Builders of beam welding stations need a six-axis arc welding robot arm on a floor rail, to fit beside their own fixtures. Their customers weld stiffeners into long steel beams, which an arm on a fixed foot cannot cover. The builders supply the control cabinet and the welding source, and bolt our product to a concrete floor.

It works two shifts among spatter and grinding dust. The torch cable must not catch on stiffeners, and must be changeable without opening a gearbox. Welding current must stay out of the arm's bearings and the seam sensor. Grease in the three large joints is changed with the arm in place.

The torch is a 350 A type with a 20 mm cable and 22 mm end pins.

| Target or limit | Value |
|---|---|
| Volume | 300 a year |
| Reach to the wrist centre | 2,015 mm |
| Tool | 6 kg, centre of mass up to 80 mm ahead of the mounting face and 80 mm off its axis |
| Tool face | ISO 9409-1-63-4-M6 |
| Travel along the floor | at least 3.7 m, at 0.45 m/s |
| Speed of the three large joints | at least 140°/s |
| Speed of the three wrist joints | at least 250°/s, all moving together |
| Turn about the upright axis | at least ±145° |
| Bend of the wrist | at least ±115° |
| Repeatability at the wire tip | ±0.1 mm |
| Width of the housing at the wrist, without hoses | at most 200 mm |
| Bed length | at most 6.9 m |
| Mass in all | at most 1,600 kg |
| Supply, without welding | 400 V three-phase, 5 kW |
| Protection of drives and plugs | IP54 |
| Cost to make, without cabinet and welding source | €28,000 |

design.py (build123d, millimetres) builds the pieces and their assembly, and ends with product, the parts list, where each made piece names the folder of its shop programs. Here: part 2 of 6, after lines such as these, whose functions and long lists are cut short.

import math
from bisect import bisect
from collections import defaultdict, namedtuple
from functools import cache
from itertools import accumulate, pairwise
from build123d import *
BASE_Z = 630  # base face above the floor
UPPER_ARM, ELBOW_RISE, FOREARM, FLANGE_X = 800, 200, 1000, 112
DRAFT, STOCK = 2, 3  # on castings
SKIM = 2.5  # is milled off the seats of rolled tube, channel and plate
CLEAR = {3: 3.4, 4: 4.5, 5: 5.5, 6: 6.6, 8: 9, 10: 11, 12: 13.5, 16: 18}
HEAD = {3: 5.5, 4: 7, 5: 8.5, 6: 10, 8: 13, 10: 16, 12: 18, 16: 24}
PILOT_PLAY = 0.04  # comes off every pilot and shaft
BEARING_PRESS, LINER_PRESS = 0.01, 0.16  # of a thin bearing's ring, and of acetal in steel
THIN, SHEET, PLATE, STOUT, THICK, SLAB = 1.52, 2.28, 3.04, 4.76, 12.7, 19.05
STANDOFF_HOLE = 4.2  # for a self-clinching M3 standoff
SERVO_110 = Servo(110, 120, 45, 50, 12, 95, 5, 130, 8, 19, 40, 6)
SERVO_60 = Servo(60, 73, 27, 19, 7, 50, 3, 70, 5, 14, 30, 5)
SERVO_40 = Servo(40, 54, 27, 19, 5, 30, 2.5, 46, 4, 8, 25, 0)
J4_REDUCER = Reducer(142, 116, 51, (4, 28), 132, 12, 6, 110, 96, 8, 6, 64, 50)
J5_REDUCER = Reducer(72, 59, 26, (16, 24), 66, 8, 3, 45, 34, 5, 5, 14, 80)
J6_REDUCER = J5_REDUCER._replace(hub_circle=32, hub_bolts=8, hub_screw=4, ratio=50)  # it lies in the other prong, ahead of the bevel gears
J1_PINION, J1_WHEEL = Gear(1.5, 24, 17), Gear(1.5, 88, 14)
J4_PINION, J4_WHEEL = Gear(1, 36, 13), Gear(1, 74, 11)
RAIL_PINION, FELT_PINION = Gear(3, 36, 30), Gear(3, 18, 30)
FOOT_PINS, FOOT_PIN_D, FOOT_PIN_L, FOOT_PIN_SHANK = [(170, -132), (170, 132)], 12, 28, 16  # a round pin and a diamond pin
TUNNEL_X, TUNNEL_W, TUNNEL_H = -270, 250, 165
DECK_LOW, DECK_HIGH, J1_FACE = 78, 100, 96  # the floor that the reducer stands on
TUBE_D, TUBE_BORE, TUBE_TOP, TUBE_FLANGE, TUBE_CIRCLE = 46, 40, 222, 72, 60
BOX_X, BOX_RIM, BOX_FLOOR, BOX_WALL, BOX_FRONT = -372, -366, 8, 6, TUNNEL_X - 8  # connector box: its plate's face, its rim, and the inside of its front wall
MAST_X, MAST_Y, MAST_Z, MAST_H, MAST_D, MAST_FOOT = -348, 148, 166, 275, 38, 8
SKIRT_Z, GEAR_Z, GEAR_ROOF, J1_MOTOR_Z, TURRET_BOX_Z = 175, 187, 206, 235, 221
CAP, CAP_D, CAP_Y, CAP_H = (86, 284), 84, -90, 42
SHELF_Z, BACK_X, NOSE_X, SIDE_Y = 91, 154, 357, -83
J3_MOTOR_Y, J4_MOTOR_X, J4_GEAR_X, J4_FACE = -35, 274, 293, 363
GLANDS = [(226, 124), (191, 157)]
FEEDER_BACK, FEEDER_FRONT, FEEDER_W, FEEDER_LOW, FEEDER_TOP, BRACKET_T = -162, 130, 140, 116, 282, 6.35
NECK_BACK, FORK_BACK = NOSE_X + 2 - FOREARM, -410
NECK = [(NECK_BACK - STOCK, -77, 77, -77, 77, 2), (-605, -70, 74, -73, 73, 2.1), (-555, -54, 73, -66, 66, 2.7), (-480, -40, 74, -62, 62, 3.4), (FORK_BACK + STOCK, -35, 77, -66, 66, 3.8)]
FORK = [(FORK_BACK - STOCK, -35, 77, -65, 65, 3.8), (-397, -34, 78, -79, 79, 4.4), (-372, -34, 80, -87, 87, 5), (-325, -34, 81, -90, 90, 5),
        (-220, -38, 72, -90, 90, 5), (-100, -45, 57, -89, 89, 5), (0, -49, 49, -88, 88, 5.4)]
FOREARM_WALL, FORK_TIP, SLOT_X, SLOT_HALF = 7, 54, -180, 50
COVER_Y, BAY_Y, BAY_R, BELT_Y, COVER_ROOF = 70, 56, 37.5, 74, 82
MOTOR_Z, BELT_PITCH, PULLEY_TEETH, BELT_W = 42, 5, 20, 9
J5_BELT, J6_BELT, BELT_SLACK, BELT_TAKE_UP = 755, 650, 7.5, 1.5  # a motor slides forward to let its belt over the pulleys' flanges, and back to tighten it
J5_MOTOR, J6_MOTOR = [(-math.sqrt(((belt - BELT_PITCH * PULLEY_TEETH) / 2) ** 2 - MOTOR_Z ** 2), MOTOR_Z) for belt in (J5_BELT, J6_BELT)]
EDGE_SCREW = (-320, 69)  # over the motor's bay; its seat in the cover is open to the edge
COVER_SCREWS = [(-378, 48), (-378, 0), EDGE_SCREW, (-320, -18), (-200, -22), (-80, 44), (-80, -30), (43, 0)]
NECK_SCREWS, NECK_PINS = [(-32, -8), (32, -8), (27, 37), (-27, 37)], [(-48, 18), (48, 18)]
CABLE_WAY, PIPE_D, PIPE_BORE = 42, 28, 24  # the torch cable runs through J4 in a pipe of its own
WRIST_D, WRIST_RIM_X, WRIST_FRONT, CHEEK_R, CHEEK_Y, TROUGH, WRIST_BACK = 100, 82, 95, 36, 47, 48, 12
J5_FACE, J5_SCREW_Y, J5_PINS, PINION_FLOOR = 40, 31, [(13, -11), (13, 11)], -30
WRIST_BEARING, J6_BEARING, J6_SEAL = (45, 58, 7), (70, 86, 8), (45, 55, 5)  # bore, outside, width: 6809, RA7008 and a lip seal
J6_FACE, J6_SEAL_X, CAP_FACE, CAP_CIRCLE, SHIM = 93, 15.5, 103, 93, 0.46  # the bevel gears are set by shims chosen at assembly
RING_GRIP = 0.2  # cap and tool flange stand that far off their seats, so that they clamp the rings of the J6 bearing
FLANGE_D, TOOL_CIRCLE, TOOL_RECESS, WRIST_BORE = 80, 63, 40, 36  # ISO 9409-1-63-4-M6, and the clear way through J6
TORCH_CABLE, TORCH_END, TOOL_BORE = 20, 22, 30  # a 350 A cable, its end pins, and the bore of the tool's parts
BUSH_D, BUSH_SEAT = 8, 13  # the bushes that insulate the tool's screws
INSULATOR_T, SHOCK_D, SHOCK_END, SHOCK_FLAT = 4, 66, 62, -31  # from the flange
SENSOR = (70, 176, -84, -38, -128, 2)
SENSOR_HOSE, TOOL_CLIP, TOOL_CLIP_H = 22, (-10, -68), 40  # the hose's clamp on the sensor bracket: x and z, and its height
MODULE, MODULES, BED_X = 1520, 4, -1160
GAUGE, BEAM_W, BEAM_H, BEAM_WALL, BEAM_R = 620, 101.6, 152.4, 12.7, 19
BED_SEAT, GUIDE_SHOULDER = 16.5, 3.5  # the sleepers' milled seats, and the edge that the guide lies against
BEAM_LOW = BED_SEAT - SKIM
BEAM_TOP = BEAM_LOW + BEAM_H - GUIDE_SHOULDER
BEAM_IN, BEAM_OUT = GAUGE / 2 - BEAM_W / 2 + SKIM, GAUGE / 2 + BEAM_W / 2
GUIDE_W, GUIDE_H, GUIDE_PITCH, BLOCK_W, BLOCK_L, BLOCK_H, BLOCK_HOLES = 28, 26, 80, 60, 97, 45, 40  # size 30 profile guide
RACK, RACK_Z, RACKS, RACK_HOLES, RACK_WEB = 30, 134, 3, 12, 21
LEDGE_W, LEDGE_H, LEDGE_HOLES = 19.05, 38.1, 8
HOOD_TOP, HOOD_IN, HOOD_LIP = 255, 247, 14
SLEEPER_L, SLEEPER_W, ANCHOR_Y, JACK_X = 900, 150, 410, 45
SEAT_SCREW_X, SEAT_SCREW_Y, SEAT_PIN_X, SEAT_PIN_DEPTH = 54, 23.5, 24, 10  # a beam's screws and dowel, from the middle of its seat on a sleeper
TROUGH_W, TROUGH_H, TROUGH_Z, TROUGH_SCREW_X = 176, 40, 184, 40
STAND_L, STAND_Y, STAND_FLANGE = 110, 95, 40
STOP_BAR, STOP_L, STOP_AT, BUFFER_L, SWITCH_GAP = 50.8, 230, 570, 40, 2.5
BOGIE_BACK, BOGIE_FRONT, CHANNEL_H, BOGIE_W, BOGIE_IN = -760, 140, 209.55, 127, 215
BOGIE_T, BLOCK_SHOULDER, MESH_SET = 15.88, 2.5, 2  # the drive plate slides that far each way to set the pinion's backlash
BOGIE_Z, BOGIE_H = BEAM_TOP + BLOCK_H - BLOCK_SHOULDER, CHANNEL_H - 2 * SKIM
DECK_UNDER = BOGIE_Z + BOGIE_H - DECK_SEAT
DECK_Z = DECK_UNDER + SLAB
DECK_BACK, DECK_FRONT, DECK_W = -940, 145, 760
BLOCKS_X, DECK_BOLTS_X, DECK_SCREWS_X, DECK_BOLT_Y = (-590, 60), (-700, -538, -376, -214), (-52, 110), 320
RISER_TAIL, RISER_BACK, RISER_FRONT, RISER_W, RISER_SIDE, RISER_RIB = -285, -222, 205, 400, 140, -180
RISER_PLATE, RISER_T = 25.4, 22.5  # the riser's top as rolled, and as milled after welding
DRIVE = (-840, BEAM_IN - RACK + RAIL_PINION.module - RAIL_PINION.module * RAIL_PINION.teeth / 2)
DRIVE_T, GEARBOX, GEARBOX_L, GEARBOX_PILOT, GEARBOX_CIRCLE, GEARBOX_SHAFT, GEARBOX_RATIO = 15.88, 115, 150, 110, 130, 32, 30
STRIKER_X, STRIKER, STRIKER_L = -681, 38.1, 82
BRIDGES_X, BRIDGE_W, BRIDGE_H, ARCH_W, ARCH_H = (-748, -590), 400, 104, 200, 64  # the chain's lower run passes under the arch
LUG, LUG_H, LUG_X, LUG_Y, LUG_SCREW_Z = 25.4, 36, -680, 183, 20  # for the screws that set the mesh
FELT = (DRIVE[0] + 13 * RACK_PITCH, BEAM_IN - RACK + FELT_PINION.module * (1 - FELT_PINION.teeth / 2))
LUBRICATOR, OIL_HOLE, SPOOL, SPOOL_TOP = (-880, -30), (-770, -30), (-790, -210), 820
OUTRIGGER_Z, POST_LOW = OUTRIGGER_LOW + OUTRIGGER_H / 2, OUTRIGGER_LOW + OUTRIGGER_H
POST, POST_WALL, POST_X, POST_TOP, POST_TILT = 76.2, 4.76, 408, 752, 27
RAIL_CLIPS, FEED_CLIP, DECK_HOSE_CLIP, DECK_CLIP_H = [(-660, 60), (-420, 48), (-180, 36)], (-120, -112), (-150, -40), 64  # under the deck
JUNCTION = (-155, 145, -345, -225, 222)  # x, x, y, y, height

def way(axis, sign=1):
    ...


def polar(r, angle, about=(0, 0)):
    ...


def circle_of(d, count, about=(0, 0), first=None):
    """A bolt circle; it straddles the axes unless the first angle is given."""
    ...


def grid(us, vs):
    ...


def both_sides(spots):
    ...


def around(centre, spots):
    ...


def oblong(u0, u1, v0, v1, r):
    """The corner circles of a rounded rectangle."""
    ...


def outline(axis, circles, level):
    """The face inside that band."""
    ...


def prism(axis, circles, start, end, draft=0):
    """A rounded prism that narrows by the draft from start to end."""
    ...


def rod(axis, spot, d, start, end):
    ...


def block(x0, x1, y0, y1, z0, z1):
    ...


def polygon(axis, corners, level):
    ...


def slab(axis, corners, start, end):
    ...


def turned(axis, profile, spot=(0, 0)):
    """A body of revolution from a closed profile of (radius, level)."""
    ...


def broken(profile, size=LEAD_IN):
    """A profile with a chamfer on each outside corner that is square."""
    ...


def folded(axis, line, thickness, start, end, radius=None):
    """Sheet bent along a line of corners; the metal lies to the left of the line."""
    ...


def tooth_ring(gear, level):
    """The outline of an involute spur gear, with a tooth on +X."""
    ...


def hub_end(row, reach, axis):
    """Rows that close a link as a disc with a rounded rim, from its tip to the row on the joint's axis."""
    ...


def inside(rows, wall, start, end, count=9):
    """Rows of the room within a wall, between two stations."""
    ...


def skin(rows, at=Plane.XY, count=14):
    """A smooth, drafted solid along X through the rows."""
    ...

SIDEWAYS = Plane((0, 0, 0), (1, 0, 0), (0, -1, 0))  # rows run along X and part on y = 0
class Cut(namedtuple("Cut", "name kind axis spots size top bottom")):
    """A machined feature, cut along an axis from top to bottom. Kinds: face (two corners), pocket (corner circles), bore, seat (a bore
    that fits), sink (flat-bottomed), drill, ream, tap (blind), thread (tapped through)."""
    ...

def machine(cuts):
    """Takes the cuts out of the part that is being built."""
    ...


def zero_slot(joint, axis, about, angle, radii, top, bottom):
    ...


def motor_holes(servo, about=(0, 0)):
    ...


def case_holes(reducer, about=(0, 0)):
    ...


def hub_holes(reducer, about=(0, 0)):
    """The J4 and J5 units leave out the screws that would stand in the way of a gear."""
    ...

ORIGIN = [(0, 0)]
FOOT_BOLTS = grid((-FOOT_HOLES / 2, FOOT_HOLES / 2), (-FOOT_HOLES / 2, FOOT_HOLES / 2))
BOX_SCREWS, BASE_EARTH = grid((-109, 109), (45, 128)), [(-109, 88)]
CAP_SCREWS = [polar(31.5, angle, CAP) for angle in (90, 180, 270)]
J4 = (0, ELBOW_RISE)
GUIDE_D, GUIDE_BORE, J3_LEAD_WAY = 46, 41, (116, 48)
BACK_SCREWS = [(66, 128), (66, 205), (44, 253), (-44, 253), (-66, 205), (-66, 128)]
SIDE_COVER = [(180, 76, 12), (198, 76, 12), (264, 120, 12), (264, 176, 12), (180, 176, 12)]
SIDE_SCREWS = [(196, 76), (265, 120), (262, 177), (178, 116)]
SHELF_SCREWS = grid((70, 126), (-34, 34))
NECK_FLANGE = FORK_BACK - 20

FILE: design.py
NECK_CUTS = [
    Cut("rear face", "face", "X", [(-90, -90), (90, 90)], 0, NECK_BACK - 10, NECK_BACK),
    Cut("reducer seat", "seat", "X", ORIGIN, J4_REDUCER.pilot, NECK_BACK, J4_FACE + 1 - FOREARM),
    Cut("reducer bolts", "tap", "X", case_holes(J4_REDUCER), 6, NECK_BACK, NECK_BACK + 14),
    Cut("bolt seats", "sink", "X", NECK_SCREWS, 18, NECK_FLANGE - 6, NECK_FLANGE),
    Cut("front face", "face", "X", [(-90, -60), (90, 90)], 0, FORK_BACK + 10, FORK_BACK),
    Cut("fork bolts", "drill", "X", NECK_SCREWS, CLEAR[8], FORK_BACK, NECK_FLANGE - 1),
    Cut("fork pin", "ream", "X", NECK_PINS[:1], 6.02, FORK_BACK, FORK_BACK - 10),
    Cut("slot for the other pin", "pocket", "X", around(NECK_PINS[1], [(-0.5, 0, 3.02), (0.5, 0, 3.02)]), 0, FORK_BACK, FORK_BACK - 9),
    Cut("zero mark", "pocket", "Y", oblong(NECK_BACK + 1, NECK_BACK + 14, -14, 14, 3), 0, -80, -74),
]


@cache
def neck_outside():
    return skin(NECK, SIDEWAYS)


@cache
def neck_room():  # the way for the torch cable and the wrist motors' leads
    with BuildPart() as room:
        add(skin(inside(NECK, FOREARM_WALL, NECK_BACK + 22, NECK_FLANGE - 2), SIDEWAYS, 10))
        add(rod("X", (0, 0), J4_REDUCER.pilot - 4, NECK_BACK - 40, NECK_BACK + 30))
        add(rod("X", (0, 0), CABLE_WAY, NECK_FLANGE - 10, FORK_BACK + 35))
    return room.part


def make_forearm_neck():
    with BuildPart() as neck:
        add(neck_outside())
        add(neck_room(), mode=Mode.SUBTRACT)
        machine(NECK_CUTS)
    return neck.part


PLATE_SLOTS = grid((-33, 33), (-10, 10))
PLATE_SCREWS = around(((BELT_SLACK - BELT_TAKE_UP) / 2, 0), PLATE_SLOTS)
MOTOR_PLATE = [(-38, -11, 5), (-20, -17, 5), (20, -17, 5), (38, -11, 5), (38, 11, 5), (20, 17, 5), (-20, 17, 5), (-38, 11, 5)]
MOTOR_BAY = [(x + (BELT_SLACK if x > 0 else -BELT_TAKE_UP), z, r + 1.5) for x, z, r in MOTOR_PLATE]
PLUG_BANK, BANK_SCREWS = (-344, 40), grid((-15, 15), (14,))  # the wrist motors' leads are plugged in under the right cover
HOSE_CLIP = (-236.5, 72)  # x, and z of the spot face


def fork_side_cuts(side, motor):  # the belt bay of one prong, side 1 being the left
    return [
        Cut("cover face", "face", "Y", [(-430, -70), (70, 100)], 0, side * 95, side * COVER_Y),
        Cut("belt bay", "pocket", "Y", [(*motor, 22), (0, 0, 22)], 0, side * COVER_Y, side * BAY_Y),
        Cut("motor bay", "pocket", "Y", around(motor, MOTOR_BAY), 0, side * COVER_Y, side * BAY_Y),
        Cut("wrist bay", "bore", "Y", ORIGIN, 2 * BAY_R, side * COVER_Y, side * BAY_Y),
        Cut("motor window", "pocket", "Y", around(motor, oblong(-23, 29.5, -22, 22, 5)), 0, side * BAY_Y, side * 40),
        Cut("notch for the motor's leads", "pocket", "Y", around(motor, oblong(-10, 16, -34, -10, 5)), 0, side * COVER_Y, side * 40),
        Cut("wrist seat", "seat", "Y", ORIGIN, J5_REDUCER.pilot, side * BAY_Y, side * 46),
        Cut("wrist screws", "thread", "Y", case_holes(J5_REDUCER), 3, side * BAY_Y, side * 46),
        Cut("plate screws", "tap", "Y", around(motor, PLATE_SCREWS), 4, side * BAY_Y, side * 45),
        Cut("cover screws", "tap", "Y", COVER_SCREWS, 4, side * COVER_Y, side * (COVER_Y - 10)),
    ]


FORK_LEFT, FORK_RIGHT = fork_side_cuts(1, J5_MOTOR), fork_side_cuts(-1, J6_MOTOR)
FORK_CUTS = FORK_LEFT + FORK_RIGHT + [
    zero_slot("J5", "Y", (0, 0), 0, (FORK_TIP - 3, FORK_TIP + 6), COVER_Y, SLOT_HALF - 1),
    Cut("plug bay", "pocket", "Y", around(PLUG_BANK, oblong(-22, 22, -50, 20, 6)), 0, -COVER_Y, -BAY_Y),
    Cut("hatch", "pocket", "Y", around(PLUG_BANK, oblong(-20, 20, -48, -20, 6)), 0, -BAY_Y, -40),
    Cut("plug bank screws", "thread", "Y", around(PLUG_BANK, BANK_SCREWS), 3, -BAY_Y, -46),
    Cut("rear face", "face", "X", [(-90, -60), (90, 90)], 0, FORK_BACK - 10, FORK_BACK),
    Cut("neck bolts", "tap", "X", NECK_SCREWS, 8, FORK_BACK, FORK_BACK + 17),
    Cut("neck pins", "ream", "X", NECK_PINS, 6, FORK_BACK, FORK_BACK + 10),
    Cut("clip pad", "sink", "Z", [(HOSE_CLIP[0], 0)], 16, HOSE_CLIP[1] + 8, HOSE_CLIP[1]),
    Cut("clip", "tap", "Z", [(HOSE_CLIP[0], 0)], 6, HOSE_CLIP[1], HOSE_CLIP[1] - 13),
]


@cache
def fork_skin():
    """Fork and covers in one."""
    return skin(FORK + hub_end(FORK[-1], FORK_TIP, "Z")[::-1], SIDEWAYS, 36)


@cache
def fork_outside():
    return fork_skin() & block(-450, 80, -COVER_Y - STOCK, COVER_Y + STOCK, -80, 110)


@cache
def fork_room():  # for the two wrist motors
    with BuildPart() as room:
        add(skin(inside(FORK, FOREARM_WALL, FORK_BACK + 26, -242.5), SIDEWAYS, 8) & block(-450, 0, -47, 47, -80, 110))
        add(rod("X", (0, 0), CABLE_WAY, FORK_BACK - 35, SLOT_X))
        add(prism("Z", [(SLOT_X, 0, SLOT_HALF), (FORK_TIP, 0, SLOT_HALF)], -70, 90))
    return room.part


def make_forearm_fork():
    with BuildPart() as fork:
        add(fork_outside())
        add(fork_room(), mode=Mode.SUBTRACT)
        machine(FORK_CUTS)
    return fork.part


BELT_ROOM = [(-346, 6, 14), (0, 0, 24), (J6_MOTOR[0], MOTOR_Z - 1, 23), (J5_MOTOR[0] - 14, MOTOR_Z - 1, 23)]


def cover_cuts(side):
    return [
        Cut("joint face", "face", "Y", [(-430, -70), (70, 100)], 0, side * (COVER_Y - 10), side * COVER_Y),
        Cut("room for the shaft ends", "sink", "Y", [J5_MOTOR if side > 0 else J6_MOTOR, (0, 0)], 14, side * (COVER_ROOF - 2), side * (COVER_ROOF + 2)),
        Cut("screw holes", "drill", "Y", COVER_SCREWS, CLEAR[4], side * COVER_Y, side * (COVER_Y + 5)),
        Cut("screw seats", "sink", "Y", [spot for spot in COVER_SCREWS if spot != EDGE_SCREW], 8, side * 92, side * (COVER_Y + 4)),
        Cut("open screw seat", "pocket", "Y", around(EDGE_SCREW, [(0, 0, 4), (0, 8, 4)]), 0, side * 86, side * (COVER_Y + 4)),
    ]


@cache
def cover_outside(side):
    left = fork_skin() & block(-450, 80, COVER_Y - STOCK, 100, -80, 110)
    return left if side > 0 else left.mirror(Plane.XZ)


def cover_room(side):  # over the belt
    return prism("Y", BELT_ROOM, side * (COVER_Y - STOCK), side * COVER_ROOF, 8)


def fork_cover(side):
    with BuildPart() as cover:
        add(cover_outside(side))
        add(cover_room(side), mode=Mode.SUBTRACT)
        machine(cover_cuts(side))
    return cover.part


def make_left_fork_cover():
    return fork_cover(1)


def make_right_fork_cover():
    return fork_cover(-1)


J6_SEAT, WRIST_PLUG = J6_FACE - J6_BEARING[2] - SHIM, [(74, 0)]
WRIST_CUTS = [
    Cut("front", "face", "X", [(-60, -60), (60, 60)], 0, WRIST_FRONT + 10, WRIST_FRONT),
    Cut("J6 bearing seat", "seat", "X", ORIGIN, J6_BEARING[1], WRIST_FRONT, J6_SEAT),
    Cut("gear room", "bore", "X", ORIGIN, 78, J6_SEAT, 24.5),
    Cut("gear room's end", "bore", "X", ORIGIN, 74, 24.5, J6_SEAL_X + J6_SEAL[2]),
    Cut("J6 seal seat", "seat", "X", ORIGIN, J6_SEAL[1], J6_SEAL_X + J6_SEAL[2], J6_SEAL_X),
    Cut("cable way", "bore", "X", ORIGIN, J6_SEAL[0] + 2, J6_SEAL_X, 6),
    Cut("cap screws", "tap", "X", circle_of(CAP_CIRCLE, 8), 3, WRIST_FRONT, WRIST_FRONT - 9),
    Cut("left cheek", "bore", "Y", ORIGIN, 2 * CHEEK_R + 6, CHEEK_Y + 8, CHEEK_Y),
    Cut("J5 seat", "seat", "Y", ORIGIN, J5_REDUCER.hub, CHEEK_Y, J5_FACE),
    Cut("J5 screws", "drill", "Y", hub_holes(J5_REDUCER), CLEAR[5], J5_FACE, J5_SCREW_Y - 1),
    Cut("J5 pins", "ream", "Y", J5_PINS, 5, J5_FACE, J5_FACE - 8),
    zero_slot("J5", "Y", (0, 0), 0, (FORK_TIP - 3, FORK_TIP + 6), SLOT_HALF, 43),
    Cut("right cheek", "bore", "Y", ORIGIN, 2 * CHEEK_R + 6, -CHEEK_Y - 8, -CHEEK_Y),
    Cut("wrist bearing seat and pinion room", "seat", "Y", ORIGIN, WRIST_BEARING[1] - BEARING_PRESS, -CHEEK_Y, PINION_FLOOR),
    Cut("driver ways", "sink", "Y", hub_holes(J5_REDUCER), 11, PINION_FLOOR, J5_SCREW_Y),
    *[Cut("grease plug", "thread", "Y", WRIST_PLUG, 6, side * WRIST_D / 2, side * 38) for side in (1, -1)],
]


@cache
def wrist_blank():
    with BuildPart() as body:
        add(turned("X", [(0, 0), (CHEEK_R - 2, 0), (44, 14), (46, 22), (46, 56), (WRIST_D / 2, WRIST_RIM_X), (WRIST_D / 2, WRIST_FRONT + STOCK), (0, WRIST_FRONT + STOCK)]))
        add(turned("Y", [(0, -CHEEK_Y - STOCK - 1), (CHEEK_R - 2, -CHEEK_Y - 2), (CHEEK_R, -CHEEK_Y + 0.5), (CHEEK_R, CHEEK_Y - 0.5), (CHEEK_R - 2, CHEEK_Y + 2), (0, CHEEK_Y + STOCK + 1)]))
        add([prism("Z", oblong(-60, WRIST_BACK + 1, -TROUGH / 2 - 1, TROUGH / 2 + 1, 6), end, 0, 1.2) for end in (-48, 48)], mode=Mode.SUBTRACT)
    return body.part


def wrist_room():  # for the bevel wheel; it tapers, so that the wall as cast feeds the rim round the J6 bearing
    return turned("X", [(0, 23), (30, 23), (33, 28), (36, WRIST_RIM_X), (36, WRIST_FRONT + 45), (0, WRIST_FRONT + 45)])


def make_wrist_body():
    with BuildPart() as wrist:
        add(wrist_blank())
        add(wrist_room(), mode=Mode.SUBTRACT)
        machine(WRIST_CUTS)
    return wrist.part


# ======== Turned pieces and gears, each along its own Z

def turning(profile, cuts=()):
    with BuildPart() as piece:
        add(turned("Z", profile))
        machine(cuts)
    return piece.part


def shaft_r(d):
    return (d - PILOT_PLAY) / 2


CABLE_TUBE = broken([(TUBE_BORE / 2, DECK_LOW - 5), (TUBE_FLANGE / 2, DECK_LOW - 5), (TUBE_FLANGE / 2, DECK_LOW), (shaft_r(TUBE_D), DECK_LOW), (shaft_r(TUBE_D), TUBE_TOP),
                     (TUBE_BORE / 2, TUBE_TOP)], 1)
CABLE_TUBE_CUTS = [Cut("screw holes", "drill", "Z", circle_of(TUBE_CIRCLE, 3), CLEAR[5], DECK_LOW - 5, DECK_LOW)]


def make_j1_cable_tube():  # keeps the harness off the J1 gears
    return turning(CABLE_TUBE, CABLE_TUBE_CUTS)


J4_SEAL = (45, 62, 7)
GUIDE_TUBE = broken([(GUIDE_BORE / 2, -3), (24.5, -3), (24.5, 0), (GUIDE_D / 2 + 0.035, 0), (GUIDE_D / 2 + 0.035, 13), (J4_SEAL[0] / 2, 16), (J4_SEAL[0] / 2, 92), (J4_SEAL[0] / 2 - 0.8, 95),
                     (GUIDE_BORE / 2, 95)])


def make_j4_guide_tube():  # leads the cables through the J4 reducer and keeps the grease from them; the seal runs on its end
    return turning(GUIDE_TUBE)


PIPE_BACK, PIPE_FRONT, LEAD_R = BACK_X - 9 - FOREARM, SLOT_X - SLOT_HALF, (PIPE_D + GUIDE_BORE) / 4


def make_torch_cable_pipe():  # turns with the forearm, and keeps the torch cable off the wrist motors' leads from the elbow's back cover to the fork
    with BuildPart() as pipe:
        with BuildSketch(Plane.YZ.offset(PIPE_BACK)):
            Circle(PIPE_D / 2)
            Circle(PIPE_BORE / 2, mode=Mode.SUBTRACT)
        extrude(amount=PIPE_FRONT - PIPE_BACK)
    return pipe.part


WHEEL_TAIL, BELL_R = J6_SEAL_X - 1, 4
BELL_MOUTH = [polar(BELL_R, angle, (WRIST_BORE / 2 + BELL_R, WHEEL_TAIL - 1.5)) for angle in range(180, 271, 15)]
LINER = [*BELL_MOUTH, (J6_SEAL[0] / 2, BELL_MOUTH[-1][1]), (J6_SEAL[0] / 2, WHEEL_TAIL), *(((TOOL_RECESS + LINER_PRESS) / 2, x) for x in (WHEEL_TAIL, 60)), (TOOL_RECESS / 2 - 0.1, 62),
         (TOOL_RECESS / 2 - 0.1, FLANGE_X - 7), (TOOL_RECESS / 2 - 0.6, FLANGE_X - 6), (WRIST_BORE / 2, FLANGE_X - 6)]


def make_j6_guide_tube():  # an insulating liner with a bell mouth, over which the torch cable bends
    with BuildPart() as liner:
        with BuildSketch(Plane.XZ):
            with BuildLine():
                ThreePointArc(BELL_MOUTH[::3])
                Polyline(*LINER[len(BELL_MOUTH) - 1:], LINER[0])
            make_face()
        revolve(axis=Axis.Z)
    return liner.part


BEARING_CAP = broken([(FLANGE_D / 2 + 0.5, J6_FACE), (shaft_r(J6_BEARING[1]), J6_FACE), (shaft_r(J6_BEARING[1]), WRIST_FRONT + RING_GRIP), (WRIST_D / 2, WRIST_FRONT + RING_GRIP),
                      (WRIST_D / 2, CAP_FACE), (FLANGE_D / 2 + 0.5, CAP_FACE)])
BEARING_CAP_CUTS = [Cut("screw holes", "drill", "Z", circle_of(CAP_CIRCLE, 8), CLEAR[3], CAP_FACE, WRIST_FRONT),
                    zero_slot("J6", "Z", (0, 0), -90, (FLANGE_D / 2 - 2, WRIST_D / 2 + 2), CAP_FACE, CAP_FACE - 3)]


def make_wrist_bearing_cap():  # clamps the outer ring of the J6 bearing
    return turning(BEARING_CAP, BEARING_CAP_CUTS)


FLANGE_T, FLANGE_SPIGOT, FLANGE_SCREWS = FLANGE_X - J6_FACE, 45, circle_of(53, 8)
TOOL_SCREWS, TOOL_PIN = circle_of(TOOL_CIRCLE, 4), [(0, TOOL_CIRCLE / 2)]
TOOL_FLANGE = broken([(TOOL_RECESS / 2, -FLANGE_T - 3), (shaft_r(FLANGE_SPIGOT), -FLANGE_T - 3), (shaft_r(FLANGE_SPIGOT), -FLANGE_T), (37, -FLANGE_T), (37, 1 - FLANGE_T),
                      (FLANGE_D / 2, 1 - FLANGE_T), (FLANGE_D / 2, 0), (TOOL_RECESS / 2, 0)])
TOOL_FLANGE_CUTS = [  # ISO 9409-1-63-4-M6
    Cut("screw seats", "sink", "Z", FLANGE_SCREWS, 8, 0, -8),
    Cut("screw holes", "drill", "Z", FLANGE_SCREWS, CLEAR[4], -8, -FLANGE_T),
    Cut("tool screws", "tap", "Z", TOOL_SCREWS, 6, 0, -12),
    Cut("tool pin", "ream", "Z", TOOL_PIN, 6, 0, -8),
    zero_slot("J6", "Z", (0, 0), -90, (FLANGE_D / 2 - 2, FLANGE_D / 2 + 4), 0, -12),
]


def make_tool_flange():  # clamps the inner ring of the J6 bearing against the spindle's shoulder
    return turning(TOOL_FLANGE, TOOL_FLANGE_CUTS)


INSULATOR = broken([(TOOL_BORE / 2, -5.5), (TOOL_RECESS / 2 - 0.05, -5.5), (TOOL_RECESS / 2 - 0.05, 0), (FLANGE_D / 2 + 1, 0), (FLANGE_D / 2 + 1, INSULATOR_T), (TOOL_BORE / 2, INSULATOR_T)])
INSULATOR_CUTS = [Cut("bush holes", "drill", "Z", TOOL_SCREWS, BUSH_D + 0.2, INSULATOR_T, 0), Cut("pin hole", "drill", "Z", TOOL_PIN, CLEAR[6], INSULATOR_T, 0)]


def make_torch_insulator():
    return turning(INSULATOR, INSULATOR_CUTS)


KEY_HEIGHT = {5: 2, 6: 2.5, 10: 3}  # DIN 6885, above the shaft

Pinion = namedtuple("Pinion", "gear bore key hub start end recess")
tip_r = lambda gear: gear.module * (gear.teeth / 2 + 1)
PINIONS = {  # in the frame of the shaft's flange
    "J1": Pinion(J1_PINION, SERVO_110.shaft, SERVO_110.key, 30, SERVO_110.pilot_h + 1, J1_MOTOR_Z - GEAR_Z + 1, 8.5),
    "J4": Pinion(J4_PINION, SERVO_60.shaft, SERVO_60.key, 26, SERVO_60.pilot_h + 1, SERVO_60.shaft_l + 0.5, 0),
    "rail": Pinion(RAIL_PINION, GEARBOX_SHAFT, 10, 56, 40, round(BOGIE_Z - RACK_Z + RACK / 2, 1), 0),
}


def pinion_profile(p):
    r, teeth = p.bore / 2, p.end - p.gear.width
    bore = [(r + 2.2, p.end), (r + 2.2, p.end - p.recess), (r, p.end - p.recess)] if p.recess else [(r, p.end)]
    return broken([(r, p.start), (p.hub / 2, p.start), (p.hub / 2, teeth), (tip_r(p.gear), teeth), (tip_r(p.gear), p.end), *bore])


def keyway_top(d, key, play=0.3):
    return d / 2 + KEY_HEIGHT[key] + play


def keyway(d, key, start, end, play=0.3):
    return block(0, keyway_top(d, key, play), -key / 2 + 0.01 * (not play), key / 2 - 0.01 * (not play), start, end)


def toothed(profile, gear, start, end, cuts=(), less=()):
    with BuildPart() as piece:
        add(turned("Z", profile))
        extrude(outline("Z", [(0, 0, tip_r(gear) + 2)], start) - tooth_ring(gear, start), end - start, dir=(0, 0, 1), mode=Mode.SUBTRACT)
        for solid in less:
            add(solid, mode=Mode.SUBTRACT)
        machine(cuts)
    return piece.part


def pinion(p):
    return toothed(pinion_profile(p), p.gear, p.end - p.gear.width, p.end, less=[keyway(p.bore, p.key, p.start, p.end)])


def make_j1_pinion():
    return pinion(PINIONS["J1"])


def make_j4_pinion():
    return pinion(PINIONS["J4"])


def make_rail_pinion():
    return pinion(PINIONS["rail"])


SLEEVE_SPIGOT, SLEEVE_SCREWS = 60, circle_of(74, 6)
CENTRE_GEAR = broken([(SLEEVE_SPIGOT / 2, 0), (tip_r(J1_WHEEL), 0), (tip_r(J1_WHEEL), J1_WHEEL.width), (SLEEVE_SPIGOT / 2, J1_WHEEL.width)])
CENTRE_GEAR_CUTS = [Cut("screw seats", "sink", "Z", SLEEVE_SCREWS, 9.5, J1_WHEEL.width, 8), Cut("screw holes", "drill", "Z", SLEEVE_SCREWS, CLEAR[5], 8, 0)]


def make_j1_centre_gear():
    return toothed(CENTRE_GEAR, J1_WHEEL, 0, J1_WHEEL.width, CENTRE_GEAR_CUTS)


J4_BORE, J4_WEB, J4_WHEEL_SCREWS = 48, 7, circle_of(56, 6)
J4_GEAR = broken([(J4_BORE / 2, 0), (tip_r(J4_WHEEL), 0), (tip_r(J4_WHEEL), J4_WHEEL.width), (J4_REDUCER.bore / 2, J4_WHEEL.width), (J4_REDUCER.bore / 2, J4_WEB), (J4_BORE / 2, J4_WEB)])
J4_GEAR_CUTS = [Cut("screw holes", "drill", "Z", J4_WHEEL_SCREWS, CLEAR[3], 0, J4_WEB)]


def make_j4_gear():
    return toothed(J4_GEAR, J4_WHEEL, 0, J4_WHEEL.width, J4_GEAR_CUTS)


# ======== Plates and sheet metal

def plate(face, thickness, axis, cuts=(), less=()):
    with BuildPart() as piece:
        extrude(face, thickness, dir=way(axis))
        for solid in less:
            add(solid, mode=Mode.SUBTRACT)
        machine(cuts)
    return piece.part


def sheet(strips, cuts=(), less=()):
    """Bent strips that share one face."""
    with BuildPart() as piece:
        add(strips)
        for solid in less:
            add(solid, mode=Mode.SUBTRACT)
        machine(cuts)
    return piece.part


def pierced(axis, spots, d, start, end):
    return [rod(axis, spot, d, start, end) for spot in spots]


BACK_HOLE = 36


def make_elbow_back_cover():
    corners = [(-66, SHELF_Z + 18.5), (66, SHELF_Z + 18.5), *BACK_SCREWS[1:-1]]
    shape = outline("X", [(y, z, 9) for y, z in corners], BACK_X - PLATE)
    return plate(shape, PLATE, "X", less=[pierced("X", BACK_SCREWS, CLEAR[5], 0, BACK_X), rod("X", J4, BACK_HOLE, 0, BACK_X)])


GLAND_THREADS = (32, 20)


def make_elbow_side_cover():
    return plate(outline("Y", SIDE_COVER, SIDE_Y - PLATE), PLATE, "Y",
                 less=[pierced("Y", SIDE_SCREWS, CLEAR[5], -99, 0), [rod("Y", spot, d + 0.5, -99, 0) for spot, d in zip(GLANDS, GLAND_THREADS)]])


FEEDER_FEET, FEEDER_SEAT = grid((-134, -98), (-45, 45)), oblong(FEEDER_BACK - 14, BACK_X - 12, -FEEDER_W / 2, FEEDER_W / 2, 10)
FEEDER_BUSH, FEEDER_BUSH_L, FEEDER_COLLAR = 10, 9, 20  # the bushes that insulate the feeder's screws


def make_feeder_bracket():
    holes = [pierced("Z", SHELF_SCREWS, CLEAR[8], 0, 200), pierced("Z", FEEDER_FEET, CLEAR[FEEDER_BUSH], 0, 200)]
    return plate(outline("Z", FEEDER_SEAT, SHELF_Z), BRACKET_T, "Z", less=holes)


def make_feeder_insulator():  # keeps the welding current out of the arm's bearings and earth; the heads of the bracket's screws locate it
    holes = [pierced("Z", SHELF_SCREWS, HEAD[8] + 1, 0, 200), pierced("Z", FEEDER_FEET, CLEAR[FEEDER_BUSH], 0, 200)]
    return plate(outline("Z", FEEDER_SEAT, SHELF_Z + BRACKET_T), PLATE, "Z", less=holes)


MOTOR_PLATE_CUTS = [Cut("motor screws", "thread", "Z", motor_holes(SERVO_40), 4, STOUT, 0)]


def make_wrist_motor_plate():  # the slots set the belt's tension
    half = (BELT_SLACK + BELT_TAKE_UP) / 2
    slots = [prism("Z", [(x - half, y, CLEAR[4] / 2), (x + half, y, CLEAR[4] / 2)], 0, STOUT) for x, y in PLATE_SLOTS]
    return plate(outline("Z", MOTOR_PLATE, 0), STOUT, "Z", MOTOR_PLATE_CUTS, [slots, rod("Z", (0, 0), SERVO_40.pilot + 0.4, 0, STOUT)])


def make_pinion_shim():  # sets the bevel pinion along its axis
    holes = [rod("Z", (0, 0), J6_REDUCER.bore + 0.5, 0, SHIM), *pierced("Z", hub_holes(J6_REDUCER), CLEAR[4], 0, SHIM)]
    return plate(outline("Z", [(0, 0, 24)], 0), SHIM, "Z", less=[holes])


def make_wheel_shim():  # lies under the J6 bearing and sets the bevel wheel
    return plate(outline("Z", [(0, 0, J6_BEARING[1] / 2 - 0.2)], 0), SHIM, "Z", less=[rod("Z", (0, 0), 79, 0, SHIM)])


SHOCK_SCREWS, SENSOR_SCREWS, SENSOR_PLUGS = [(28, 0), (43, 0)], [(-66, -6), (-66, -66)], [(-66, -25), (-66, -47), (-66, -92)]
SENSOR_FOOT, SENSOR_BUSH = SHOCK_FLAT - SHEET, 7


def make_sensor_insulator():  # keeps the welding voltage off the seam sensor
    return plate(outline("Y", oblong(16, SHOCK_END + 2, -20, 20, 3), SENSOR_FOOT), SHEET, "Y", less=[pierced("Y", SHOCK_SCREWS, SENSOR_BUSH + 0.2, -40, 0)])


def make_sensor_bracket():  # its tail reaches back past the flange and carries the hose's clamp
    (x, z), r = TOOL_CLIP, 11
    strip = folded("Z", [(SENSOR[0], SENSOR[2]), (SENSOR[0], SENSOR_FOOT), (19, SENSOR_FOOT)], STOUT, z - r, 14, 7.5)
    tail = prism("Y", [(x, z, r), (35, z, r)], SENSOR_FOOT, SENSOR_FOOT - STOUT)
    return sheet([strip, tail], less=[pierced("Y", SHOCK_SCREWS, SENSOR_BUSH + 0.2, -40, 0), pierced("Y", [TOOL_CLIP], CLEAR[6], -40, 0), pierced("X", SENSOR_SCREWS, CLEAR[4], 60, 80),
                                      pierced("X", SENSOR_PLUGS[:2], 15, 60, 80)])


BATTERY_AT, BATTERY_EARS = (62, 96), grid((0,), (-38, 38))
LID_SCREWS, MAST_SCREWS = grid((-113, 113), (20, 153)), grid((-340, -290), (113,))
BOX_SHAPE = oblong(-TUNNEL_W / 2, TUNNEL_W / 2, BOX_FLOOR, TUNNEL_H, 10)
BOX_INSIDE = [(y, z, r - BOX_WALL) for y, z, r in BOX_SHAPE]
BOX_WAY, BOX_WINDOW = (-38, 50), oblong(-50, 50, -16, 16, 9)
BOX_LEADS = {"trunk": (-39, 8), "J1 encoder": (-26, 6), "J2 encoder": (-14, 6), "J1": (3, 8), "harness": (19, 11), "J2": (37, 10)}  # place in the window, and diameter
BOX_CUTS = [
    Cut("front face", "face", "X", [(-140, -10), (140, 180)], 0, TUNNEL_X + 10, TUNNEL_X),
    Cut("window for the leads", "pocket", "X", around(BOX_WAY, BOX_WINDOW), 0, TUNNEL_X, BOX_FRONT - 1),
    Cut("base screws", "drill", "X", BOX_SCREWS + BASE_EARTH, CLEAR[5], TUNNEL_X, BOX_FRONT - 1),
    Cut("battery screws", "thread", "X", around(BATTERY_AT, BATTERY_EARS), 4, TUNNEL_X, BOX_FRONT),
    Cut("rim", "face", "X", [(-140, -10), (140, 180)], 0, BOX_RIM - 10, BOX_RIM),
    Cut("plate screws", "tap", "X", LID_SCREWS, 5, BOX_RIM, BOX_RIM + 12),
    Cut("mast pads", "face", "Z", [(-400, -140), (-250, 140)], 0, MAST_Z + 12, MAST_Z),
    Cut("mast screws", "tap", "Z", both_sides(MAST_SCREWS), 8, MAST_Z, MAST_Z - 16),
]


@cache
def box_outside():
    pads = [oblong(*sorted((side * 94, side * (TUNNEL_W / 2 + 1))), 136, MAST_Z + 5, 6) for side in (1, -1)]
    return sheet([prism("X", shape, BOX_RIM - STOCK, TUNNEL_X + STOCK, 1.2) for shape in (BOX_SHAPE, *pads)])


@cache
def box_room():  # with a boss in each corner
    return sheet([prism("X", BOX_INSIDE, BOX_RIM - STOCK, BOX_FRONT, 1.2)], less=[[prism("X", [(*spot, 15)], BOX_FRONT, BOX_RIM - STOCK, 1.2) for spot in LID_SCREWS]])


def make_connector_box():
    """Closed toward the base's tunnel by its front wall, in which a split rubber block seals the leads."""
    return sheet([box_outside()], BOX_CUTS, [box_room()])


PLUGS, PLUG_SCREWS, PLUG_HOLE = [(-24, 88), (-84, 88)], grid((-16, 16), (-51.5, 51.5)), (35, 86)  # size 16B heavy connectors
BOARD, BOARD_AT, BOARD_HOLES, SPACER_H = (80, 100, 1.6), (66, 87), grid((-35, 35), (-45, 45)), 12
LID_CUTS = [Cut("plug screws", "thread", "X", [spot for plug in PLUGS for spot in around(plug, PLUG_SCREWS)], 4, BOX_X, BOX_X + STOUT),
            Cut("board spacers", "drill", "X", around(BOARD_AT, BOARD_HOLES), STANDOFF_HOLE, BOX_X, BOX_X + STOUT)]


def make_connector_plate():
    cut_outs = [prism("X", around(plug, oblong(-PLUG_HOLE[0] / 2, PLUG_HOLE[0] / 2, -PLUG_HOLE[1] / 2, PLUG_HOLE[1] / 2, 3)), BOX_X, BOX_RIM) for plug in PLUGS]
    return plate(outline("X", BOX_SHAPE, BOX_X), STOUT, "X", LID_CUTS, [cut_outs, pierced("X", LID_SCREWS, CLEAR[5], BOX_X, BOX_RIM)])


def make_box_gasket():  # the plate squeezes it by a fifth
    corners = [(y - math.copysign(dy, y), z + math.copysign(dz, 80 - z), 4) for y, z in LID_SCREWS for dy, dz in ((-1, 12), (12, -1))]
    opening = sorted(corners, key=lambda corner: math.atan2(corner[1] - 80, corner[0]))
    return plate(outline("X", BOX_SHAPE, BOX_X + STOUT), THIN, "X", less=[prism("X", opening, BOX_X, TUNNEL_X), pierced("X", LID_SCREWS, CLEAR[5], BOX_X, TUNNEL_X)])


def make_battery_board():
    shape = outline("Z", oblong(-BOARD[0] / 2, BOARD[0] / 2, -BOARD[1] / 2, BOARD[1] / 2, 3), 0)
    return plate(shape, BOARD[2], "Z", less=[pierced("Z", BOARD_HOLES, 3.2, 0, 2)])


CAP_WALL, CAP_DRAFT, CAP_FLUTE, CAP_ARCH = 2.5, 3.2, 4.7, 18
CAP_HOLES = Cut("screw holes", "sink", "Z", [(u - CAP[0], v - CAP[1]) for u, v in CAP_SCREWS], CLEAR[4], 3, 0)


def cap_outside():
    top = CAP_D / 2 - (CAP_H - 2) * math.tan(math.radians(CAP_DRAFT))
    return turned("Z", [(0, 0), (CAP_D / 2, 0), (top, CAP_H - 2), (top - 2, CAP_H), (0, CAP_H)])


def cap_flutes(r=CAP_FLUTE, floor=CAP_HOLES.top):  # for the screws
    return [prism("Z", [(u, v, r), (1.5 * u, 1.5 * v, r)], CAP_H, floor, 1) for u, v in CAP_HOLES.spots]


def make_harness_cap():
    """Turns the harness where it leaves the turret."""
    with BuildPart() as cap:
        add(cap_outside())
        with BuildPart(mode=Mode.SUBTRACT):
            add(prism("Z", [(0, 0, CAP_D / 2 - CAP_WALL)], 0, CAP_H - CAP_WALL, CAP_DRAFT))
            add(cap_flutes(CAP_FLUTE + CAP_WALL, -1), mode=Mode.SUBTRACT)
            add(prism("X", [(0, -20, CAP_ARCH + 1.5), (0, CAP_ARCH, CAP_ARCH)], 0, CAP_D))
        add(cap_flutes(), mode=Mode.SUBTRACT)
        machine([CAP_HOLES])
    return cap.part


# ======== Bed. A module's pieces are drawn on the far side, about the module's middle.

along_module = lambda pitch: [pitch * (k + 0.5) - MODULE / 2 for k in range(round(MODULE / pitch))]
HOOD_SCREWS, STOP_BOLTS = [(x, 132) for x in along_module(MODULE / 4)], grid((-81, -27, 27, 81), (0,))
LEDGE_TOP = RACK_Z - RACK / 2
LEDGE_SCREWS = [(x, LEDGE_TOP - LEDGE_H / 2) for x in along_module(MODULE / LEDGE_HOLES)]
BEAM_FLOOR, BEAM_ROOF = BEAM_LOW + BEAM_WALL, BEAM_LOW + BEAM_H - BEAM_WALL
SEAT_YS = (GAUGE / 2 - SEAT_SCREW_Y, GAUGE / 2 + SEAT_SCREW_Y)
BEAM_SCREWS = grid([end * x for end in (-1, 1) for x in (MODULE / 2 - SEAT_SCREW_X, SEAT_SCREW_X)], SEAT_YS)
BEAM_PINS = grid((SEAT_PIN_X - MODULE / 2, MODULE / 2 - SEAT_PIN_X), (GAUGE / 2,))
BEAM_CUTS = [
    Cut("underside", "face", "Z", [(-MODULE, 0), (MODULE, GAUGE)], 0, BED_SEAT - 5, BED_SEAT),
    Cut("sleeper screws", "drill", "Z", BEAM_SCREWS, CLEAR[10], BED_SEAT, BEAM_FLOOR + 1),
    Cut("sleeper pins", "ream", "Z", BEAM_PINS, 10, BED_SEAT, BEAM_FLOOR + 1),
    Cut("guide seat and shoulder", "pocket", "Z", oblong(-MODULE / 2 - 9, MODULE / 2 + 9, (GAUGE - GUIDE_W) / 2, BEAM_OUT, 9), 0, BEAM_TOP + 5, BEAM_TOP),
    Cut("driver ways", "bore", "Z", BEAM_SCREWS, HEAD[10] + 1, BEAM_TOP + 5, BEAM_ROOF - 2),
    Cut("guide screws", "thread", "Z", [(x, GAUGE / 2) for x in along_module(GUIDE_PITCH)], 8, BEAM_TOP, BEAM_ROOF),
    Cut("rack seat", "face", "Y", [(-MODULE, 0), (MODULE, 200)], 0, BEAM_IN - 5, BEAM_IN),
    Cut("ledge screws and stop bolts", "thread", "Y", LEDGE_SCREWS + around((STOP_AT, RACK_Z), STOP_BOLTS), 8, BEAM_IN, BEAM_OUT - BEAM_W + BEAM_WALL),
    Cut("cover screws", "thread", "Y", HOOD_SCREWS, 6, BEAM_OUT, BEAM_OUT - BEAM_WALL),
]


def box_tube(axis, u0, u1, v0, v1, wall, r, start, end):
    return prism(axis, oblong(u0, u1, v0, v1, r), start, end) - prism(axis, oblong(u0 + wall, u1 - wall, v0 + wall, v1 - wall, r - wall), start, end)


def beam_blank():
    return box_tube("X", BEAM_OUT - BEAM_W, BEAM_OUT, BEAM_LOW, BEAM_LOW + BEAM_H, BEAM_WALL, BEAM_R, 0.5 - MODULE / 2, MODULE / 2 - 0.5)


def make_bed_beam():  # straightened to 1 mm and stress relieved before it is milled
    return sheet([beam_blank()], BEAM_CUTS)


LEDGE_CUTS = [Cut("beam screws", "drill", "Y", LEDGE_SCREWS, CLEAR[8], BEAM_IN - LEDGE_W, BEAM_IN),
              Cut("rack screws", "tap", "Z", [(x, BEAM_IN - LEDGE_W / 2) for x in along_module(MODULE / RACK_HOLES)], 8, LEDGE_TOP, LEDGE_TOP - 13)]


def make_rack_ledge():  # the rack lies on it with its back against the beam
    return sheet([block(1 - MODULE / 2, MODULE / 2 - 1, BEAM_IN - LEDGE_W, BEAM_IN, LEDGE_TOP - LEDGE_H, LEDGE_TOP)], LEDGE_CUTS)


ANCHORS, TROUGH_SCREWS = grid((-JACK_X / 1.25,), (-ANCHOR_Y, ANCHOR_Y)), (-TROUGH_W / 2 + 15, TROUGH_W / 2 - 15)
TROUGH_MIDDLE, TROUGH_ENDS = (grid((-x, x), TROUGH_SCREWS) for x in (TROUGH_SCREW_X, MODULE / 2 - TROUGH_SCREW_X))
STAND_SCREW = [(0, STAND_Y + STAND_FLANGE - 14)]
BED_EARTH, SLEEPER_WINDOWS = (-60, -170), [oblong(-45, 45, *ends, 20) for ends in ((-245, -145), (-95, 95), (145, 245))]
SLEEPER_CUTS = [
    *[Cut("beam seat", "pocket", "Z", around((0, y), oblong(-SLEEPER_W / 2 - 9, SLEEPER_W / 2 + 9, -BEAM_W / 2, BEAM_W / 2, 9)), 0, SLAB + 1, BED_SEAT) for y in (-GAUGE / 2, GAUGE / 2)],
    Cut("beam screws", "thread", "Z", both_sides(grid((-SEAT_SCREW_X, SEAT_SCREW_X), SEAT_YS)), 10, BED_SEAT, 0),
    Cut("beam pins", "ream", "Z", both_sides(grid((-SEAT_PIN_X, SEAT_PIN_X), (GAUGE / 2,))), 10, BED_SEAT, BED_SEAT - SEAT_PIN_DEPTH),
    Cut("levelling screws", "thread", "Z", grid((JACK_X,), (-ANCHOR_Y, ANCHOR_Y)), 16, SLAB, 0),
    Cut("stand screws", "thread", "Z", both_sides(STAND_SCREW), 8, SLAB, 0),
    Cut("earth screw", "thread", "Z", [BED_EARTH], 8, SLAB, 0),
]


def sleeper(cuts):  # levelled and then grouted, so that between the beams it only keeps the gauge
    shape = outline("Z", oblong(-SLEEPER_W / 2, SLEEPER_W / 2, -SLEEPER_L / 2, SLEEPER_L / 2, 12), 0)
    return plate(shape, SLAB, "Z", cuts, [pierced("Z", ANCHORS, 20, 0, SLAB), [prism("Z", window, 0, SLAB) for window in SLEEPER_WINDOWS]])


def make_sleeper():  # where two modules meet, both are screwed and dowelled to the same one
    return sleeper(SLEEPER_CUTS)


def make_guide_cover():
    line = [(BEAM_OUT + SHEET, 112), (BEAM_OUT + SHEET, HOOD_TOP), (HOOD_IN, HOOD_TOP), (HOOD_IN, HOOD_TOP - HOOD_LIP)]
    return sheet([folded("X", line, SHEET, 1 - MODULE / 2, MODULE / 2 - 1)], less=[pierced("Y", HOOD_SCREWS, CLEAR[6] + 0.4, BEAM_OUT - 1, BEAM_OUT + 5)])


def make_chain_trough():
    half, top = TROUGH_W / 2, TROUGH_Z + TROUGH_H
    channel = folded("X", [(-half, top), (-half, TROUGH_Z), (half, TROUGH_Z), (half, top)], SHEET, 1 - MODULE / 2, MODULE / 2 - 1)
    return sheet([channel], less=[pierced("Z", TROUGH_MIDDLE + TROUGH_ENDS, CLEAR[6] + 0.4, TROUGH_Z, top)])


STAND_CUTS = [Cut("trough screws", "thread", "Z", [(x, y) for x, y in TROUGH_MIDDLE if y > 0], 6, TROUGH_Z, TROUGH_Z - STOUT)]


def make_trough_stand():  # a pair on each sleeper brings the chain's lower run level with the guide covers
    under = TROUGH_Z - STOUT
    zed = folded("X", [(STAND_Y - STAND_FLANGE, under), (STAND_Y, under), (STAND_Y, SLAB), (STAND_Y + STAND_FLANGE, SLAB)], STOUT, -STAND_L / 2, STAND_L / 2)
    window = prism("Y", oblong(-30, 30, SLAB + 35, TROUGH_Z - 35, 15), STAND_Y, STAND_Y + STOUT)
    return sheet([zed], STAND_CUTS, [window, pierced("Z", STAND_SCREW, CLEAR[8], SLAB, SLAB + STOUT)])


SWITCH_X, STOP_ZERO, DRIVE_ZERO, ZERO_Y, STOP_Y = 70, 100, -795, 14, STOP_BAR / 2 - BEAM_IN  # an 8 mm pin through the striker plate into the stop block finds the rail's zero
STOP_CUTS = [
    Cut("bolt holes", "drill", "Y", STOP_BOLTS, CLEAR[8], STOP_BAR / 2, -STOP_BAR / 2),
    Cut("switch screws", "tap", "Z", grid((-SWITCH_X, SWITCH_X), (-15, 15)), 5, STOP_BAR / 2, STOP_BAR / 2 - 11),
    Cut("zero pin", "ream", "Z", grid((-STOP_ZERO, STOP_ZERO), (ZERO_Y,)), 8, STOP_BAR / 2, -STOP_BAR / 2),
    *[Cut("buffer", "tap", "X", ORIGIN, 8, end * STOP_L / 2, end * (STOP_L / 2 - 12)) for end in (1, -1)],
]


def stop_blank():
    return block(-STOP_L / 2, STOP_L / 2, -STOP_BAR / 2, STOP_BAR / 2, -STOP_BAR / 2, STOP_BAR / 2)


def make_stop_block():  # at each end of the travel
    return sheet([stop_blank()], STOP_CUTS)


# ======== Carriage, in the frame of the floor

BLOCK_SCREWS = [spot for x in BLOCKS_X for spot in around((x, GAUGE / 2), grid((-BLOCK_HOLES / 2, BLOCK_HOLES / 2), (-BLOCK_HOLES / 2, BLOCK_HOLES / 2)))]
DRIVE_SCREWS, BOGIE_WALL = grid((-735, -650), (256,)), BOGIE_T - SKIM
BOGIE_TOP = BOGIE_Z + BOGIE_H


def bogie_blank(side):
    low, high, back, edge = BOGIE_Z - SKIM, BOGIE_TOP + SKIM, BOGIE_IN, BOGIE_IN + BOGIE_W
    corners = [(back, low), (edge, low), (edge, low + BOGIE_T), (back + BOGIE_T, low + BOGIE_T), (back + BOGIE_T, high - BOGIE_T), (edge, high - BOGIE_T), (edge, high), (back, high)]
    return slab("X", corners, side * BOGIE_BACK, side * BOGIE_FRONT)


def bogie_cuts(side):
    """Both bogies are drawn on the far side; the near one (side -1) is turned end for end when it is fitted."""
    mirrored, whole = lambda spots: [(side * x, y) for x, y in spots], [(-800, 0), (800, 400)]
    seat = oblong(-BLOCK_L / 2 - 12, BLOCK_L / 2 + 12, -BLOCK_W / 2, BLOCK_W / 2 + 12, 9)
    slot = [(0, -MESH_SET, CLEAR[10] / 2), (0, MESH_SET, CLEAR[10] / 2)]
    return [
        Cut("drive plate face", "face", "Z", whole, 0, BOGIE_Z - 5, BOGIE_Z),
        *[Cut("block seat and shoulder", "pocket", "Z", around((side * x, GAUGE / 2), seat), 0, BOGIE_Z, BOGIE_Z + BLOCK_SHOULDER) for x in BLOCKS_X],
        Cut("block screws", "drill", "Z", mirrored(BLOCK_SCREWS), CLEAR[8], BOGIE_Z + BLOCK_SHOULDER, BOGIE_Z + BOGIE_WALL),
        *[Cut("drive plate slot", "pocket", "Z", around(spot, slot), 0, BOGIE_Z, BOGIE_Z + BOGIE_T) for spot in mirrored(DRIVE_SCREWS)],
        Cut("deck face", "face", "Z", whole, 0, BOGIE_TOP + 5, BOGIE_TOP),
        Cut("driver ways", "drill", "Z", mirrored(BLOCK_SCREWS + DRIVE_SCREWS), CLEAR[12], BOGIE_TOP, BOGIE_TOP - BOGIE_WALL),
        Cut("deck bolts", "thread", "Z", mirrored(grid(DECK_BOLTS_X + DECK_SCREWS_X, (DECK_BOLT_Y,))), 12, BOGIE_TOP, BOGIE_TOP - BOGIE_WALL),
    ]


def make_far_bogie():  # a channel that reaches under the guide cover
    return sheet([bogie_blank(1)], bogie_cuts(1))


def make_near_bogie():
    return sheet([bogie_blank(-1)], bogie_cuts(-1))


GEARBOX_SCREWS, DRIVE_Z = circle_of(GEARBOX_CIRCLE, 4, DRIVE), BOGIE_Z - DRIVE_T
GUARD_HALF, GUARD_FOOT, GUARD_Y, GUARD_LOW = 64, 22, (DRIVE[1] - 64, BEAM_IN - RACK - 3), RACK_Z - 38
GUARD_SCREWS = around(DRIVE, grid((-GUARD_HALF - 12, GUARD_HALF + 12), (-40, 30)))
DRIVE_CUTS = [Cut("gearbox seat", "seat", "Z", [DRIVE], GEARBOX_PILOT, BOGIE_Z, DRIVE_Z), Cut("gearbox screws", "drill", "Z", GEARBOX_SCREWS, CLEAR[8], BOGIE_Z, DRIVE_Z),
              Cut("bogie screws", "thread", "Z", DRIVE_SCREWS, 10, BOGIE_Z, DRIVE_Z),
              Cut("guard screws", "thread", "Z", GUARD_SCREWS, 6, BOGIE_Z, DRIVE_Z), Cut("felt pinion's axle", "thread", "Z", [FELT], 10, BOGIE_Z, DRIVE_Z)]
STRIKER_CUTS = [Cut("bogie screws", "thread", "Z", [(x, -y) for x, y in DRIVE_SCREWS], 10, BOGIE_Z, DRIVE_Z), Cut("zero pin", "ream", "Z", [(DRIVE_ZERO, STOP_Y + ZERO_Y)], 8, BOGIE_Z, DRIVE_Z)]
DRIVE_BACK, STRIKER_BACK, DRIVE_FRONT, DRIVE_SIDE = -926, -807, -555, 274


def drive_plate(cuts):
    return plate(outline("Z", oblong(DRIVE_BACK, DRIVE_FRONT, ARCH_W / 2, DRIVE_SIDE, 16), DRIVE_Z), DRIVE_T, "Z", cuts)


def make_drive_plate():
    return drive_plate(DRIVE_CUTS)


def make_striker_plate():
    return plate(outline("Z", oblong(STRIKER_BACK, DRIVE_FRONT, -DRIVE_SIDE, -ARCH_W / 2, 16), DRIVE_Z), DRIVE_T, "Z", STRIKER_CUTS)


def make_drive_bridge():  # two are welded across the drive plate and the striker plate, which lie clamped on one table
    half = BRIDGE_W / 2
    shape = polygon("Z", [(-half, 0), (half, 0), (half, 15), (ARCH_W / 2 + 15, BRIDGE_H), (-ARCH_W / 2 - 15, BRIDGE_H), (-half, 15)], -DRIVE_T / 2)
    return plate(shape, DRIVE_T, "Z", less=[prism("Z", oblong(-ARCH_W / 2, ARCH_W / 2, -ARCH_H, ARCH_H, 30), -DRIVE_T, DRIVE_T)])


def make_pinion_guard():  # open only toward the rack
    x, (back, front), ease = DRIVE[0], GUARD_Y, 2 * THIN + 0.5
    left, right, under = x - GUARD_HALF, x + GUARD_HALF, DRIVE_Z - THIN
    hat = folded("Y", [(left - GUARD_FOOT, under), (left, under), (left, GUARD_LOW), (right, GUARD_LOW), (right, under), (right + GUARD_FOOT, under)], THIN, back + ease, front)
    wall = folded("X", [(back, under - 2), (back, GUARD_LOW), (front, GUARD_LOW)], THIN, left + ease, right - ease)
    return sheet([hat, wall], less=[pierced("Z", GUARD_SCREWS, CLEAR[6], under, DRIVE_Z)])


def make_striker():
    with BuildPart() as striker:
        Box(STRIKER, STRIKER, STRIKER_L, align=(Align.CENTER, Align.CENTER, Align.MAX))
    return striker.part


LUG_CUTS = [Cut("jack screw", "thread", "Y", [(0, LUG_SCREW_Z)], 10, -LUG / 2, LUG / 2)]


def make_jack_lug():  # its screw bears on a bogie's web; the two push the drive plate to and from the rack
    return sheet([block(-LUG / 2, LUG / 2, -LUG / 2, LUG / 2, 0, LUG_H)], LUG_CUTS)


JUNCTION_SCREWS = grid((JUNCTION[0] + 40, JUNCTION[1] - 80), (JUNCTION[2] + 58, JUNCTION[3] - 22))
DECK_HOLE, DECK_SLOT, RISER_WINDOW = 72, oblong(-298, -232, -212, -126, 6), oblong(-55, 55, -42, 42, 10)  # a heavy plug passes the window with its hood on
SPOOL_FEET, LUBRICATOR_EARS, OIL_HOLE_D = grid((-90, 90), (-80, 80)), grid((0,), (-50, 50)), 30
DECK_BOLTS, DECK_SCREWS, LOW_HEAD = both_sides(grid(DECK_BOLTS_X, (DECK_BOLT_Y,))), both_sides(grid(DECK_SCREWS_X, (DECK_BOLT_Y,))), 7
DECK_HOLES = [Cut("junction box", "thread", "Z", JUNCTION_SCREWS, 6, DECK_Z, DECK_UNDER), Cut("spool holder", "thread", "Z", around(SPOOL, SPOOL_FEET), 8, DECK_Z, DECK_UNDER),
              Cut("lubricator", "thread", "Z", around(LUBRICATOR, LUBRICATOR_EARS), 6, DECK_Z, DECK_UNDER),
              Cut("cable clamps", "thread", "Z", [*RAIL_CLIPS, FEED_CLIP, DECK_HOSE_CLIP], 6, DECK_Z, DECK_UNDER)]
DECK_CUTS = [  # once the weldment is stress relieved; the screws under the junction box are sunk
    *[Cut("bogie seat", "face", "Z", [(DECK_BACK - 10, side * (BOGIE_IN - 1)), (DECK_FRONT + 10, side * DECK_W)], 0, DECK_UNDER - 5, BOGIE_TOP) for side in (1, -1)],
    Cut("bogie bolts", "drill", "Z", DECK_BOLTS + DECK_SCREWS, CLEAR[12], BOGIE_TOP, DECK_Z),
    Cut("screw seats", "sink", "Z", DECK_SCREWS, 20, DECK_Z, DECK_Z - LOW_HEAD - 0.5),
]


def deck(cuts):
    with BuildSketch(Plane.XY.offset(DECK_UNDER)) as shape:
        with Locations(((DECK_BACK + DECK_FRONT) / 2, 0)):
            RectangleRounded(DECK_FRONT - DECK_BACK, DECK_W, 20)
        with Locations((0, 0)):  # a tongue under the riser
            RectangleRounded(2 * (RISER_FRONT + 14), RISER_W + 26, 12)
        with Locations(DRIVE):
            Circle(85, mode=Mode.SUBTRACT)
        with Locations(OIL_HOLE):
            Circle(OIL_HOLE_D / 2, mode=Mode.SUBTRACT)
        Circle(DECK_HOLE / 2, mode=Mode.SUBTRACT)
    return plate(shape.sketch.face(), SLAB, "Z", cuts, [prism("Z", DECK_SLOT, DECK_UNDER, DECK_Z)])


def make_deck():
    return deck(DECK_HOLES + DECK_CUTS)


RISER_UNDER = BASE_Z - RISER_T
RISER_H, RISER_RAW = RISER_UNDER - DECK_Z, RISER_UNDER + RISER_PLATE
RISER_HOLES, RISER_SINK, RISER_SINK_Z = Cut("clamping holes", "drill", "Z", circle_of(290, 4), CLEAR[6], RISER_RAW, RISER_UNDER), 18, BASE_Z - 8  # sunk below the cutter
RISER_CUTS = [  # once the weldment is stress relieved
    Cut("robot's seat", "face", "Z", [(RISER_TAIL - 20, -RISER_W), (RISER_FRONT + 20, RISER_W)], 0, RISER_RAW + 1, BASE_Z),
    Cut("robot's bolts", "thread", "Z", FOOT_BOLTS, 16, BASE_Z, RISER_UNDER),
    Cut("robot's pins", "ream", "Z", FOOT_PINS, FOOT_PIN_D, BASE_Z, RISER_UNDER - 1),
]


def riser_top(cuts):
    shape = outline("Z", oblong(RISER_TAIL - 8, RISER_FRONT + 8, -RISER_W / 2 - 8, RISER_W / 2 + 8, 10), RISER_UNDER)
    return plate(shape, RISER_PLATE, "Z", cuts, [rod("Z", (0, 0), 220, 0, 700)])


def make_riser_top():
    r = RISER_SINK / 2
    sinks = [turned("Z", [(0, BASE_Z), (r, BASE_Z), (r, RISER_SINK_Z), (0, RISER_SINK_Z - r / math.tan(math.radians(59)))], spot) for spot in RISER_HOLES.spots]
    return sheet([riser_top([RISER_HOLES, *RISER_CUTS])], less=[sinks])


def riser_plate(width, window=()):
    with BuildPart() as wall:
        Box(width, RISER_H, THICK, align=(Align.CENTER, Align.MIN, Align.CENTER))
        if window:
            add(prism("Z", around((0, OUTRIGGER_Z - DECK_Z), window), -THICK, THICK), mode=Mode.SUBTRACT)
    return wall.part

def make_riser_end():
    return riser_plate(RISER_W, RISER_WINDOW)


def make_riser_side():
    return riser_plate(RISER_FRONT - RISER_BACK - 2 * THICK)


def make_riser_rib():
    return riser_plate(RISER_W / 2 - RISER_SIDE)


OUTRIGGER_L, LEAD_HOLE, LEAD_Z = POST_X + POST / 2 - RISER_FRONT, 14, 672
